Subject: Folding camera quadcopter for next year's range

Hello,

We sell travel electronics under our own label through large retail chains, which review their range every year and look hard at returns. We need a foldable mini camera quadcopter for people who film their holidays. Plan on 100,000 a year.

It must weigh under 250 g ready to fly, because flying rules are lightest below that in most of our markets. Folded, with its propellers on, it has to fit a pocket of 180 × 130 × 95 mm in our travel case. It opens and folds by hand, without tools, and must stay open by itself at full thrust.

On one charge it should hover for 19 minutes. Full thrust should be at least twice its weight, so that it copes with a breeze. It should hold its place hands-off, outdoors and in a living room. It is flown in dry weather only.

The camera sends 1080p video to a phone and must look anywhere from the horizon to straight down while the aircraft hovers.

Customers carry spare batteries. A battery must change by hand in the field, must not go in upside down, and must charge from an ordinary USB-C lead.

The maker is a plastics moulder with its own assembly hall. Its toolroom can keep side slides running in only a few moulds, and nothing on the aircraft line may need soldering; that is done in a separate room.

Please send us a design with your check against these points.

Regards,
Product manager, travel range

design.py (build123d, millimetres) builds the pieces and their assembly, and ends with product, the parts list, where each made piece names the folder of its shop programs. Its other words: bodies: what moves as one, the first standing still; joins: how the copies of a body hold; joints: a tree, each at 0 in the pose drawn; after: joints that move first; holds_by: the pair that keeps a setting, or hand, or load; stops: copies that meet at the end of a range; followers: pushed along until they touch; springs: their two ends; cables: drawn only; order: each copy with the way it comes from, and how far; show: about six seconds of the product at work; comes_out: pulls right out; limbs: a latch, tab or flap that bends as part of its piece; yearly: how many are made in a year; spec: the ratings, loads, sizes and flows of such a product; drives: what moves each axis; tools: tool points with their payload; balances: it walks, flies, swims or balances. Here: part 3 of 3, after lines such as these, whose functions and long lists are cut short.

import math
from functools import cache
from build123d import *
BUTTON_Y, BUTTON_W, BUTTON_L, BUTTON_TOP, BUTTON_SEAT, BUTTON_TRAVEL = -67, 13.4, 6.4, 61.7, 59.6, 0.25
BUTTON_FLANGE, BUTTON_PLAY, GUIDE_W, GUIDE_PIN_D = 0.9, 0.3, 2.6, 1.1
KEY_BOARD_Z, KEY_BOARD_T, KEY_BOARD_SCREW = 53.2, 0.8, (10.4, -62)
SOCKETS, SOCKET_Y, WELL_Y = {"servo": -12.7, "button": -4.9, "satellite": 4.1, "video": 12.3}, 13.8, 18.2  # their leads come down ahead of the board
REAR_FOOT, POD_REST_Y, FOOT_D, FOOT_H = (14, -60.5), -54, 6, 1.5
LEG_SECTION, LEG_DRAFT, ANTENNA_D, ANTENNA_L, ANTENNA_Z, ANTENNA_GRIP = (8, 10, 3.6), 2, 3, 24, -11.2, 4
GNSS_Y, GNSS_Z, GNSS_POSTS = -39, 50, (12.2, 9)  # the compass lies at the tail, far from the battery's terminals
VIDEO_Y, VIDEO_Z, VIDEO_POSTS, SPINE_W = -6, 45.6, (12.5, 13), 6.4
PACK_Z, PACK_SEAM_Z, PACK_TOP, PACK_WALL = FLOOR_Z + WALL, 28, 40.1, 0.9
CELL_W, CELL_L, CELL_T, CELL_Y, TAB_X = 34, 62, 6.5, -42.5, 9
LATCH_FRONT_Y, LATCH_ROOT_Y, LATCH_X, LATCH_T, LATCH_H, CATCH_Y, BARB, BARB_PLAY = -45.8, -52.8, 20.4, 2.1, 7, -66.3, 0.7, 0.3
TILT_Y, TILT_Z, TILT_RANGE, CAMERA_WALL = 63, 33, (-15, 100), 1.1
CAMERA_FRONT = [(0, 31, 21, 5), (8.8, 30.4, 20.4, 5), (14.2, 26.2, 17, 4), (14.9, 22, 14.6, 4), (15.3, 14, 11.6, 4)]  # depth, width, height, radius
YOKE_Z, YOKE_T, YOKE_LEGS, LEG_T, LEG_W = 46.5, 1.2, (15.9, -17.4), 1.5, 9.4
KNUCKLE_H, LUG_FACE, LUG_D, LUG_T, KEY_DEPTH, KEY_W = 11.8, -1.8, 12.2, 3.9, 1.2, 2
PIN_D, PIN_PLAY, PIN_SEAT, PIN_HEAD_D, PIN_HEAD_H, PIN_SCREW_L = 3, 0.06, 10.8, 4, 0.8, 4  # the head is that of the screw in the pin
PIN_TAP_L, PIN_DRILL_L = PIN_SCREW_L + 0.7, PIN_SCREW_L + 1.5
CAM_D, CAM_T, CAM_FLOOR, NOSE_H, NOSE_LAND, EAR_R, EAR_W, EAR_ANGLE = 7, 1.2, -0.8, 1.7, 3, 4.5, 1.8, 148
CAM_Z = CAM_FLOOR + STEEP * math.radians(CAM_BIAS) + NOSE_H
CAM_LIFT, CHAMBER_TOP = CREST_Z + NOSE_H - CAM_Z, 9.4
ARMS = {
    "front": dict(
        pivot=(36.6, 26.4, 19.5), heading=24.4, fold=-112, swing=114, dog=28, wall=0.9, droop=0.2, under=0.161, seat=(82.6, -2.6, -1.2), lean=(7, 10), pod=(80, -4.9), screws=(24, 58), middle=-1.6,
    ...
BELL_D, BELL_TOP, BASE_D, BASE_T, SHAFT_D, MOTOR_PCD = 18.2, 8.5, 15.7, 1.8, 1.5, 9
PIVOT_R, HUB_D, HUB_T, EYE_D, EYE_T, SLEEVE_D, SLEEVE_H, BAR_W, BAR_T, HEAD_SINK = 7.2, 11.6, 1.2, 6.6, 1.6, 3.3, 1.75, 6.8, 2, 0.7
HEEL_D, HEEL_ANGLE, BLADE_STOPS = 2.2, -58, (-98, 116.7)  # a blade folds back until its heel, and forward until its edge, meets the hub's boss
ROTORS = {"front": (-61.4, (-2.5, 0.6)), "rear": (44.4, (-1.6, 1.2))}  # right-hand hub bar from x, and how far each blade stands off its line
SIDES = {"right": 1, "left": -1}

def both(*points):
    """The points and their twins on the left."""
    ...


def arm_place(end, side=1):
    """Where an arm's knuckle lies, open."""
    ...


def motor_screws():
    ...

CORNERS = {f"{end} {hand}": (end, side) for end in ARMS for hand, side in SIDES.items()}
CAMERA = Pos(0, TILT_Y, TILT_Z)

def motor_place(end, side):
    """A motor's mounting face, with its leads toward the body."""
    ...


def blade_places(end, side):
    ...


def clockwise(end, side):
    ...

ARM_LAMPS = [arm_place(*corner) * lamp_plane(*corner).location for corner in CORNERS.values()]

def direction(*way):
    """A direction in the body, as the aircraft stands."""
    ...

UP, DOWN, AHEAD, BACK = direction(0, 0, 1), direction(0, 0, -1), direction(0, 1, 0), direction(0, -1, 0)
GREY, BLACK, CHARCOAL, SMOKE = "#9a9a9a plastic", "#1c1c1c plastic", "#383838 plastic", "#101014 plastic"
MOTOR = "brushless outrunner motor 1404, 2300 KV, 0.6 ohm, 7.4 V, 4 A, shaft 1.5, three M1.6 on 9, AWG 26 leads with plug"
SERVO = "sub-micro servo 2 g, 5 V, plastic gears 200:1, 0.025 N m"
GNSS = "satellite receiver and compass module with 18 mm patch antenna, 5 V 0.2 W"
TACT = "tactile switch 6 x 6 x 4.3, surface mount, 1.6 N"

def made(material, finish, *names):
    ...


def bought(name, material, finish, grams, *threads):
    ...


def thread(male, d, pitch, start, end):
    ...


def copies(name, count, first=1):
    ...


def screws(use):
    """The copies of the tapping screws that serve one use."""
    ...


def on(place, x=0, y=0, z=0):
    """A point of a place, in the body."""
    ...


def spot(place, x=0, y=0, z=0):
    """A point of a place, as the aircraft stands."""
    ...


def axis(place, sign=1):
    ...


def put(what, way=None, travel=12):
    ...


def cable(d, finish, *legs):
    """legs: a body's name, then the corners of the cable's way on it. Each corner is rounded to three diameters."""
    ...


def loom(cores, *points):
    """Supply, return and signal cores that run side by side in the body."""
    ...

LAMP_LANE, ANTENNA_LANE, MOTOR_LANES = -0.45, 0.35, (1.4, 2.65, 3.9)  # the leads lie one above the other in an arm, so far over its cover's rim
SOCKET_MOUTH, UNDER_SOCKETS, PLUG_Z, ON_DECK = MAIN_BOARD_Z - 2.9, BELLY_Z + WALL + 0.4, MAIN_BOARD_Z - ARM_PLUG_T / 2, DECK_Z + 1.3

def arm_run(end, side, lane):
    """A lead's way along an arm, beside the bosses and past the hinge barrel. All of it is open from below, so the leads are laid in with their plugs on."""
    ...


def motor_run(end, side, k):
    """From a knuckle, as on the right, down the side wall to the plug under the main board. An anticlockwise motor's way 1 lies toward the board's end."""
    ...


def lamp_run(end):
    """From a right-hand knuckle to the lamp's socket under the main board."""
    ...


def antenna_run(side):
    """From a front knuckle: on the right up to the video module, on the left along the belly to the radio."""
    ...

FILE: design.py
def handed(side, points):
    return [(side * x, y, z) for x, y, z in points]


def down_the_well(name, z):
    """From the deck, down ahead of the main board and up into a socket under it."""
    x = SOCKETS[name]
    return [(x, WELL_Y, z), (x, WELL_Y, UNDER_SOCKETS), (x, SOCKET_Y, UNDER_SOCKETS), (x, SOCKET_Y, SOCKET_MOUTH)]


def from_pivot(y, z):
    """From the tilt axis out through the bush, up the bay's wall and outside the damper, at height z over the deck."""
    return [(-21.7, TILT_Y + y, TILT_Z), (-21.7, 60.6 + y, z), (-24, 54, z), (-24, 44, z), (-11, 41.6, z), (-11, 30, z)]


STOWED = (88, -94)  # with the hub bar across the arm, both blades lie back along it
bodies, joints, stops, followers, springs, drives, joins, cables = {"body": []}, [], [], [], [], [], [], []
arm_steps, hinge_steps, propeller_steps = {}, {end: [] for end in ARMS}, []
for n, (name, (end, side)) in enumerate(CORNERS.items(), 1):
    arm, cover, lug = f"{name.capitalize()} arm-1", f"{name.capitalize()} cover-1", "Hinge beam-1" if end == "front" else "Frame-1"
    knuckle, motor, fold = arm_place(end, side), motor_place(end, side), side * ARMS[end]["fold"]
    motor_parts, motor_bolts = [f"Motor base-{n}", f"Motor stator-{n}", *copies("Motor bearing", 2, 2 * n - 1)], copies("Motor screw", 3, 3 * n - 2)
    blades = copies("Clockwise blade" if clockwise(end, side) else "Anticlockwise blade", 2, 1 if end == "front" else 3)
    feet, antennas = ([copy] * (end == "front") for copy in (f"Foot pad-{n}", "Antenna-1" if side > 0 else "Control antenna-1"))
    bodies[f"{name} arm"] = [arm, cover, *screws(name), *motor_parts, *motor_bolts, f"Lamp lens-{n}", f"Arm lamp-{n}", f"Hinge spring-{n}", *feet, *antennas]
    bodies[f"{name} cam"] = [f"Hinge cam-{n}"]
    bodies[f"{name} rotor"] = [f"Motor bell-{n}", f"Hub-{n}", f"Hub bar-{n}", *copies("Blade screw", 2, 2 * n - 1)]
    bodies.update({f"{name} blade {k}": [blade] for k, blade in enumerate(blades, 1)})
    offs, hand = ROTORS[end][1], -1 if clockwise(end, side) else 1
    stowed = {f"{name} rotor": round(side * (ARMS[end]["heading"] - ROTORS[end][0] + 90)),
              **{f"{name} blade {k}": round(side * (to - off)) for k, (to, off) in enumerate(zip(STOWED, offs), 1)}}
    swings = [sorted(round(hand * stop - side * off, 1) for stop in BLADE_STOPS) for off in offs]
    joints += [
        {"name": f"{name} fold", "type": "hinge", "on": "body", "moves": f"{name} arm", "at": spot(knuckle, z=KNUCKLE_H / 2), "axis": UP,
         "range": sorted((0, fold)), "after": stowed, "lifted": True, "holds_by": [f"Hinge cam-{n}", f"Cam seat-{n}"]},
        {"name": f"{name} cam", "type": "slide", "on": f"{name} arm", "moves": f"{name} cam", "at": spot(knuckle, z=CAM_Z), "axis": UP, "range": [-0.2, round(CAM_LIFT + 0.1, 1)]},
        {"name": f"{name} rotor", "type": "hinge", "on": f"{name} arm", "moves": f"{name} rotor", "at": spot(motor, z=BELL_TOP / 2), "axis": axis(motor)},
        *({"name": f"{name} blade {k}", "type": "hinge", "on": f"{name} rotor", "moves": f"{name} blade {k}", "at": spot(place), "axis": axis(motor),
           "range": swings[k - 1], "holds_by": "load"} for k, place in enumerate(blade_places(end, side), 1)),
    ]
    stops += [{"joint": f"{name} fold", "at": at, "between": [arm, meets]} for at, meets in ((0, lug), (fold, "Belly cover-1" if end == "front" else lug))]
    stops += [{"joint": f"{name} blade {k}", "at": at, "between": [blade, f"Hub-{n}"]} for k, blade in enumerate(blades, 1) for at in swings[k - 1]]
    followers.append({"joint": f"{name} cam", "between": [f"Hinge cam-{n}", f"Cam seat-{n}"], "toward": -1})
    springs.append({"copy": f"Hinge spring-{n}", "from": [f"{name} cam", spot(knuckle, z=CAM_Z + CAM_T)], "to": [f"{name} arm", spot(knuckle, z=CHAMBER_TOP)]})
    drives.append({"joint": f"{name} rotor", "by": [f"Motor stator-{n}", f"Motor bell-{n}"], "rated": 0.01, "peak": 0.016, "speed": 54000})
    joins += [[f"Lamp lens-{n}", cover, "glue"], [f"Arm lamp-{n}", f"Lamp lens-{n}", "glue"], *([copy, cover, "glue"] for copy in feet + antennas)]
    arm_steps[name] = [
        {"group": f"{name} cover", "steps": [put(cover), put(f"Lamp lens-{n}", axis(ARM_LAMPS[n - 1])), put(f"Arm lamp-{n}", UP),
                                             *(put(antenna, UP, 26) for antenna in antennas), *(put(foot, DOWN) for foot in feet)]},
        {"group": f"{name} arm", "steps": [put(arm), put([*motor_parts, f"Motor bell-{n}"], axis(motor)), put(motor_bolts, axis(motor, -1), 15),
                                           put(f"@{name} cover", DOWN), put(screws(name), DOWN)]},
    ]
    joins.append([f"Hinge pin-{n}", lug, "press"])
    hinge_steps[end] += [put(f"Hinge pin-{n}", DOWN, 22), *(put(f"{piece}-{n}", UP, 16) for piece in ("Cam seat", "Hinge cam", "Hinge spring")),
                         put(f"@{name} arm", UP, 20), put(f"Hinge screw-{n}", UP)]
    propeller_steps += [put(what, axis(motor)) for what in (f"Hub-{n}", blades, f"Hub bar-{n}", copies("Blade screw", 2, 2 * n - 1))]
    for k, colour in enumerate(("black", "white", "red")[::hand]):
        x, drop = 1.25 * k + 3.6, (6.4 if end == "front" else 8.4) - 1.15 * k
        cables.append(cable(1.2, f"{colour} silicone", (f"{name} arm", on(motor, -x, 0, 2.1), on(motor, -x, 0, -drop), *arm_run(end, side, MOTOR_LANES[k])),
                            ("body", *handed(side, motor_run(end, side, k)))))
    cables.append(cable(0.7, "yellow ptfe", (f"{name} arm", on(ARM_LAMPS[n - 1], -3 * side, 0, 2.1), *arm_run(end, side, LAMP_LANE)), ("body", *handed(side, lamp_run(end)))))
    if end == "front":
        tip = ANTENNA_Z + ANTENNA_L - ARMS[end]["pivot"][2]
        in_pod = [on(knuckle, side * x, y, z) for x, y, z in ((*ARMS[end]["leg"], tip), (*ARMS[end]["leg"], tip + 2.7), (82, -10, -4.4), (70, -6.2, -6.7))]
        cables.append(cable(0.8, "grey ptfe", (f"{name} arm", *in_pod, *arm_run(end, side, ANTENNA_LANE)), ("body", *handed(side, antenna_run(side)))))

cables += [
    cable(1, "black ptfe", ("camera", (-2, TILT_Y + 6.9, TILT_Z), (-5.5, TILT_Y + 5.6, TILT_Z), (-9, TILT_Y + 0.5, TILT_Z)),
          ("body", *from_pivot(0.5, 44.3), (-4.5, 16, VIDEO_Z + 1.4), (-4.5, VIDEO_Y + 15.4, VIDEO_Z + 1.4))),
    cable(0.7, "orange ptfe", ("camera", (-0.5, TILT_Y - 0.6, TILT_Z)), ("body", *from_pivot(-0.6, 43.2), *down_the_well("servo", 43.2))),
    *loom(5, (1.5, GNSS_Y + 11.5, GNSS_Z - 1.5), (1.5, GNSS_Y + 15, GNSS_Z - 1.5), (1.5, GNSS_Y + 15, ON_DECK), (1.5, 10, ON_DECK), *down_the_well("satellite", ON_DECK)),
    *loom(4, (4.5, VIDEO_Y + 15.4, VIDEO_Z + 2.2), (4.5, 13, VIDEO_Z + 2.2), *down_the_well("video", 32)),
    *loom(6, (0, -59.6, KEY_BOARD_Z - 1.5), (0, -72, KEY_BOARD_Z - 1.5), (-1.5, -72, ON_DECK), (-1.5, 10, ON_DECK), *down_the_well("button", ON_DECK)),
]
LATCH_ANGLE = 4.8
folded = {f"{name} fold": side * ARMS[end]["fold"] for name, (end, side) in CORNERS.items()}
stowed = {key: value for joint in joints for key, value in joint.get("after", {}).items()}


def spun(turns):
    return {f"{name} rotor": stowed[f"{name} rotor"] + (-360 if clockwise(*corner) else 360) * turns for name, corner in CORNERS.items()}


product = {
    "name": "Folding mini camera quadcopter",
    "yearly": 100000,
    "balances": True,
    "pieces": {
        **made("PC-ABS", GREY, "Frame", "Battery tray", "Battery lid"),
        **made("ABS", GREY, "Top shell", "Right brow", "Left brow", "Button", "Belly cover"),
        **made("ABS", BLACK, "Grille", "Right louvre", "Left louvre", "Deck", "Yoke", "Pivot bush"),
        **made("ABS", "#2a2a2a plastic", "Camera front", "Camera rear"),
        **made("PC", "clear", "Light guide", "Lamp lens"),
        **made("PA6-GF30", GREY, "Hinge beam", *(f"{name.capitalize()} {part}" for name in CORNERS for part in ("arm", "cover"))),
        **made("PA6-GF30", CHARCOAL, "Hub", "Hub bar", "Clockwise blade", "Anticlockwise blade"),
        **made("acetal (POM)", BLACK, "Cam seat", "Hinge cam"),
        **made("silicone", "black rubber", "Damper"),
        **made("spring steel", "steel", "Hinge spring"),
        **made("aluminium 6063-T6", "black anodised", "Heat sink"),
        **made("FR4", "#181818 plastic", "Main board", "Button board"),
        "Hinge pin": {**made("cold-heading steel C10C", "blackened steel", "Hinge pin")["Hinge pin"],
                      "threads": [thread(False, 2, 0.4, (0, 0, PIN_SEAT), (0, 0, PIN_SEAT - PIN_TAP_L))]},
        "Motor base": bought(MOTOR, "aluminium 7075", "black anodised", 0.6, *(thread(False, 1.6, 0.35, (x, y, 0), (x, y, BASE_T)) for x, y in motor_screws())),
        "Motor stator": bought(MOTOR, "copper on silicon steel", "copper", 3.1),
        "Motor bearing": bought(MOTOR, "bearing steel", "steel", 0.12),
        "Motor bell": bought(MOTOR, "aluminium, steel and magnets", "#303030 paint", 3.6,
                             *(thread(False, 1.6, 0.35, (x, y, BELL_TOP), (x, y, BELL_TOP - 2.29)) for x, y in both((PIVOT_R, 0)))),
        "Servo case": bought(SERVO, "ABS", "#20305a plastic", 2.1),
        "Servo output": bought(SERVO, "acetal", "white plastic", 0.1, thread(False, 2, 0.4, (YOKE_LEGS[0] + LEG_T - 0.1, 0, 0), (YOKE_LEGS[0] + LEG_T - 5.1, 0, 0))),
        "Camera module": bought("camera module 1080p with M7 lens, micro-coaxial lead and plug, 3.3 V 0.3 W", "glass and plastic", SMOKE, 0.9),
        "Flow camera": bought("optical flow camera module with solder pads, 3.3 V 0.1 W", "glass and plastic", BLACK, 0.5),
        "Satellite module": bought(GNSS, "FR4", "#14284a plastic", 1.8),
        "Satellite patch": bought(GNSS, "ceramic", "#e0c8b0 plastic", 3.4),
        "Video module": bought("Wi-Fi video module, 5 V 1.5 W", "FR4", "#1c5a34 plastic", 3.5),
        "Arm lamp": bought("LED on 6 mm board with twin lead and plug, 3 V 20 mA", "FR4", "white plastic", 0.1),
        "Antenna": bought("half-wave sleeve dipole for 5.8 GHz Wi-Fi, 3 x 24, with coaxial lead and U.FL plug", "brass", BLACK, 0.3),
        "Control antenna": bought("helical antenna for 2.4 GHz, 3 x 24, with coaxial lead and U.FL plug", "copper", BLACK, 0.3),
        "Cell": bought("lithium polymer pouch cell 653462, 3.7 V, 1600 mAh, 15 C", "foil pouch, lithium polymer", "silver foil", 27),
        "Protection board": bought("2S protection and USB-C charger board with thermistor and blade socket, 7.4 V 20 A", "FR4", BLACK, 2.2),
        "Battery connector": bought("battery blade connector, 5 ways, 2.5 mm pitch, 20 A", "nylon and brass", BLACK, 1.2),
        "Switch body": bought(TACT, "pa6", BLACK, 0.25),
        "Switch plunger": bought(TACT, "pom", GREY, 0.025),
        "Blade screw": bought("low-head screw M1.6 x 6, head 2.5, hexagon socket 0.9, stainless", "stainless steel 304",
                              "blackened steel", 0.106, thread(True, 1.6, 0.35, (0, 0, 0), (0, 0, -6))),
        "Case screw": {"bought": "TAPPING 1.7x5", "finish": "blackened steel"},
        "Motor screw": {"bought": "ISO7045 M1.6x3"},
        "Servo screw": {"bought": "ISO7045 M2x4"},
        "Hinge screw": bought("wafer-head screw M2 x 4, head 4 x 0.8, hexagon socket 1.3", "steel", "blackened steel", 0.15, thread(True, 2, 0.4, (0, 0, 0), (0, 0, -PIN_SCREW_L))),
        "Foot pad": {"bought": f"FOOT {FOOT_D}x{FOOT_H}"},
    },
    "bodies": {
        **bodies,
        "camera": ["Camera front-1", "Camera rear-1", "Camera module-1", "Servo case-1", *screws("camera")],
        "battery": ["Battery tray-1", "Battery lid-1", "Cell-1", "Cell-2", "Protection board-1"],
        "button": ["Button-1", "Switch plunger-1"],
    },
    # Motor screws, blade screws and hinge screws are set with a thread lock that is safe on plastics, and cams and bush are greased;
    "joins": [
        *joins,
        *([louvre, "Top shell-1", "weld"] for louvre in ("Right louvre-1", "Left louvre-1")),
        ["Light guide-1", "Top shell-1", "glue"],
        *([copy, "Belly cover-1", "glue"] for copy in (*copies("Lamp lens", 2, 5), *copies("Foot pad", 2, 3))),
        *([damper, holder, "snap"] for damper in copies("Damper", 4) for holder in ("Deck-1", "Yoke-1")),
        ["Switch body-1", "Button board-1", "solder"], ["Battery connector-1", "Main board-1", "solder"],
        ["Flow camera-1", "Main board-1", "solder"], ["Heat sink-1", "Video module-1", "glue"],
        ["Pivot bush-1", "Yoke-1", "glue"], ["Camera module-1", "Camera front-1", "glue"], ["Servo case-1", "Camera rear-1", "glue"],
        ["Battery tray-1", "Battery lid-1", "weld"], ["Cell-1", "Battery tray-1", "glue"], ["Cell-2", "Cell-1", "glue"],
        *([cell, "Protection board-1", "solder"] for cell in copies("Cell", 2)),
    ],
    "joints": [
        *joints,
        {"name": "camera tilt", "type": "hinge", "on": "body", "moves": "camera", "at": spot(CAMERA), "axis": [-1, 0, 0], "range": list(TILT_RANGE)},
        {"name": "battery", "type": "slide", "on": "body", "moves": "battery", "at": spot(Pos(0, CELL_Y, PACK_SEAM_Z)), "axis": BACK,
         "range": [0, 85], "comes_out": True, "holds_by": ["Battery lid-1", "Frame-1"], "after": {f"{hand} latch": LATCH_ANGLE for hand in SIDES}},
        {"name": "button", "type": "slide", "on": "body", "moves": "button", "at": spot(Pos(0, BUTTON_Y, BUTTON_SEAT)), "axis": DOWN,
         "range": [-BUTTON_PLAY, BUTTON_TRAVEL], "holds_by": ["Switch plunger-1", "Switch body-1"]},
    ],
    "limbs": [
        {"name": f"{hand} latch", "of": "Battery lid-1", "box": [[min(side * (LATCH_X - 0.3), side * 29), -76, PACK_SEAM_Z - 1],
                [max(side * (LATCH_X - 0.3), side * 29), LATCH_ROOT_Y - 0.6, PACK_TOP]],
         "at": spot(Pos(side * (LATCH_X + LATCH_T / 2), LATCH_ROOT_Y - 0.6, PACK_SEAM_Z + LATCH_H / 2)), "axis": direction(0, 0, -side), "range": [0, LATCH_ANGLE]}
         for hand, side in SIDES.items()
    ],
    "stops": [
        *stops,
        {"joint": "battery", "at": 0, "between": ["Battery tray-1", "Frame-1"]},
        {"joint": "button", "at": -BUTTON_PLAY, "between": ["Button-1", "Top shell-1"]},
        {"joint": "button", "at": BUTTON_TRAVEL, "between": ["Switch plunger-1", "Switch body-1"]},
    ],
    "followers": followers,
    "springs": springs,
    "drives": [*drives, {"joint": "camera tilt", "by": ["Servo output-1", "Servo case-1"], "rated": 0.01, "peak": 0.025, "speed": 100}],
    "tools": [{"on": "Camera front-1", "at": spot(CAMERA, y=CAMERA_FRONT[-1][0]), "payload_kg": 0}],
    # Rails: VBAT 7.4 V, 16 A at most, from the two cells, whose tabs are soldered to the protection board, which is their fuse, and the blade connector;
    #   5 V, 1 A from the main board's step-down converter; 3.3 V, 0.2 A from its linear regulator.
    # Motors: 3.9 A in the winding, at 6.7 V, and 3.6 A from the battery at 9,000 rpm and 1.4 N of thrust; 0.6 N at 5,900 rpm in hover;
    #   each from three MOSFET half bridges on the main board, which a shunt and its amplifier hold to 4 A, by three AWG 26 leads to ways 1 to 3 of a 2 mm Pico-Lock plug. No brakes or encoders.
    # Arm lamps: 5 V through a resistor in each lead, by a plug of their own. Servo: 5 V through a resistor and a resettable fuse, and a pulse, by three cores through the pivot bush.
    # Camera: by a round micro-coaxial lead through the bush to the video module, whose antenna stands in the right leg. The radio's stands in the left leg.
    # Satellite module: 5 V, a serial line, and I2C for its compass and its set-up, on five ways. Video module: 5 V and a serial pair, on four. Flow camera: 3.3 V, on the main board's pads.
    # Button: starts the converter, which the controller then holds on; a long press ends the hold, and with the 3.3 V all gate drive.
    #   Pulling the battery isolates everything. The button board's four lamps have a 3.3 V line each, and its loom a loop that lets the top shell lift.
    # Every plug is keyed and passes every slot on its way; all of the main board's sockets lie under it, and are reached with the belly cover off.
    "cables": cables,
    "order": [
        put("Frame-1"),
        *(step for steps in arm_steps.values() for step in steps),
        # Each hinge is stacked on its pin from above; its screw catches three turns while the spring is still free, and draws the arm home
        *hinge_steps["rear"],
        {"group": "front arms", "steps": [put("Hinge beam-1"), *hinge_steps["front"]]},
        put("@front arms", DOWN, 25), put(screws("hinge beam"), DOWN),
        {"group": "main board", "steps": [put("Main board-1"), put("Battery connector-1", UP), put("Flow camera-1", DOWN)]},
        put("@main board", DOWN, 25), put(screws("main board"), DOWN),
        {"group": "camera front", "steps": [put("Camera front-1"), put("Camera module-1", BACK, 20)]},
        {"group": "camera", "steps": [put("Camera rear-1"), put(["Servo case-1", "Servo output-1"], AHEAD, 20),
                                      put("@camera front", AHEAD), put(screws("camera"), BACK, 18)]},
        {"group": "gimbal", "steps": [put("Yoke-1"), {"put": ["@camera"], "path": [[-1.5, 0, 0], direction(0, 0, -20)]},
                                      put("Pivot bush-1", [-1, 0, 0]), put("Servo screw-1", [1, 0, 0])]},
        {"group": "deck", "steps": [put("Deck-1"), put(["Satellite module-1", "Satellite patch-1"], UP), put("Video module-1", UP),
                                    put(screws("modules"), UP), put("Heat sink-1", UP), put(copies("Damper", 4), UP), put("@gimbal", UP, 35)]},
        put("@deck", UP, 40), put(screws("deck"), UP, 18),
        {"group": "button board", "steps": [put("Button board-1"), put(["Switch body-1", "Switch plunger-1"], UP)]},
        {"group": "top", "steps": [
            put("Top shell-1"), put(["Right brow-1", "Left brow-1"], DOWN, 15), put(screws("brows"), DOWN), put("Grille-1", DOWN),
            put(screws("grille"), DOWN), put(["Right louvre-1", "Left louvre-1"], DOWN, 25),
            put(["Button-1", "Light guide-1"], DOWN, 25), put("@button board", DOWN, 25), put(screws("button board"), DOWN, 25)]},
        put("@top", UP, 25), put(screws("top shell"), DOWN, 45),
        {"group": "belly", "steps": [put("Belly cover-1"), put(copies("Lamp lens", 2, 5), UP, 15)]},
        put("@belly", DOWN, 20), put(screws("belly"), DOWN, 22), put(copies("Foot pad", 2, 3), DOWN),
        *propeller_steps,
        {"group": "cells", "steps": [put("Cell-1"), put("Cell-2", UP), put("Protection board-1", AHEAD)]},
        {"group": "battery", "steps": [put("Battery tray-1"), put("@cells", UP, 20), put("Battery lid-1", UP, 20)]},
        put("@battery", BACK, 85),
    ],
    "show": [
        {"move": stowed, "seconds": 0.7},
        {"move": folded, "seconds": 1.1},
        {"move": dict.fromkeys(folded, 0), "seconds": 1.1},
        {"move": {**{name: 0 for name in stowed if "blade" in name}, "button": BUTTON_TRAVEL}, "light": True, "seconds": 0.5},
        {"move": {"button": 0, **spun(4), "camera tilt": TILT_RANGE[1]}, "seconds": 1.6, "steady": True},
        {"move": {**spun(8), "camera tilt": 0}, "seconds": 1.6, "steady": True},
    ],
    "spec": {"grams": 247, "volts": 7.4, "watts": 31, "run_hours": 0.32},
}
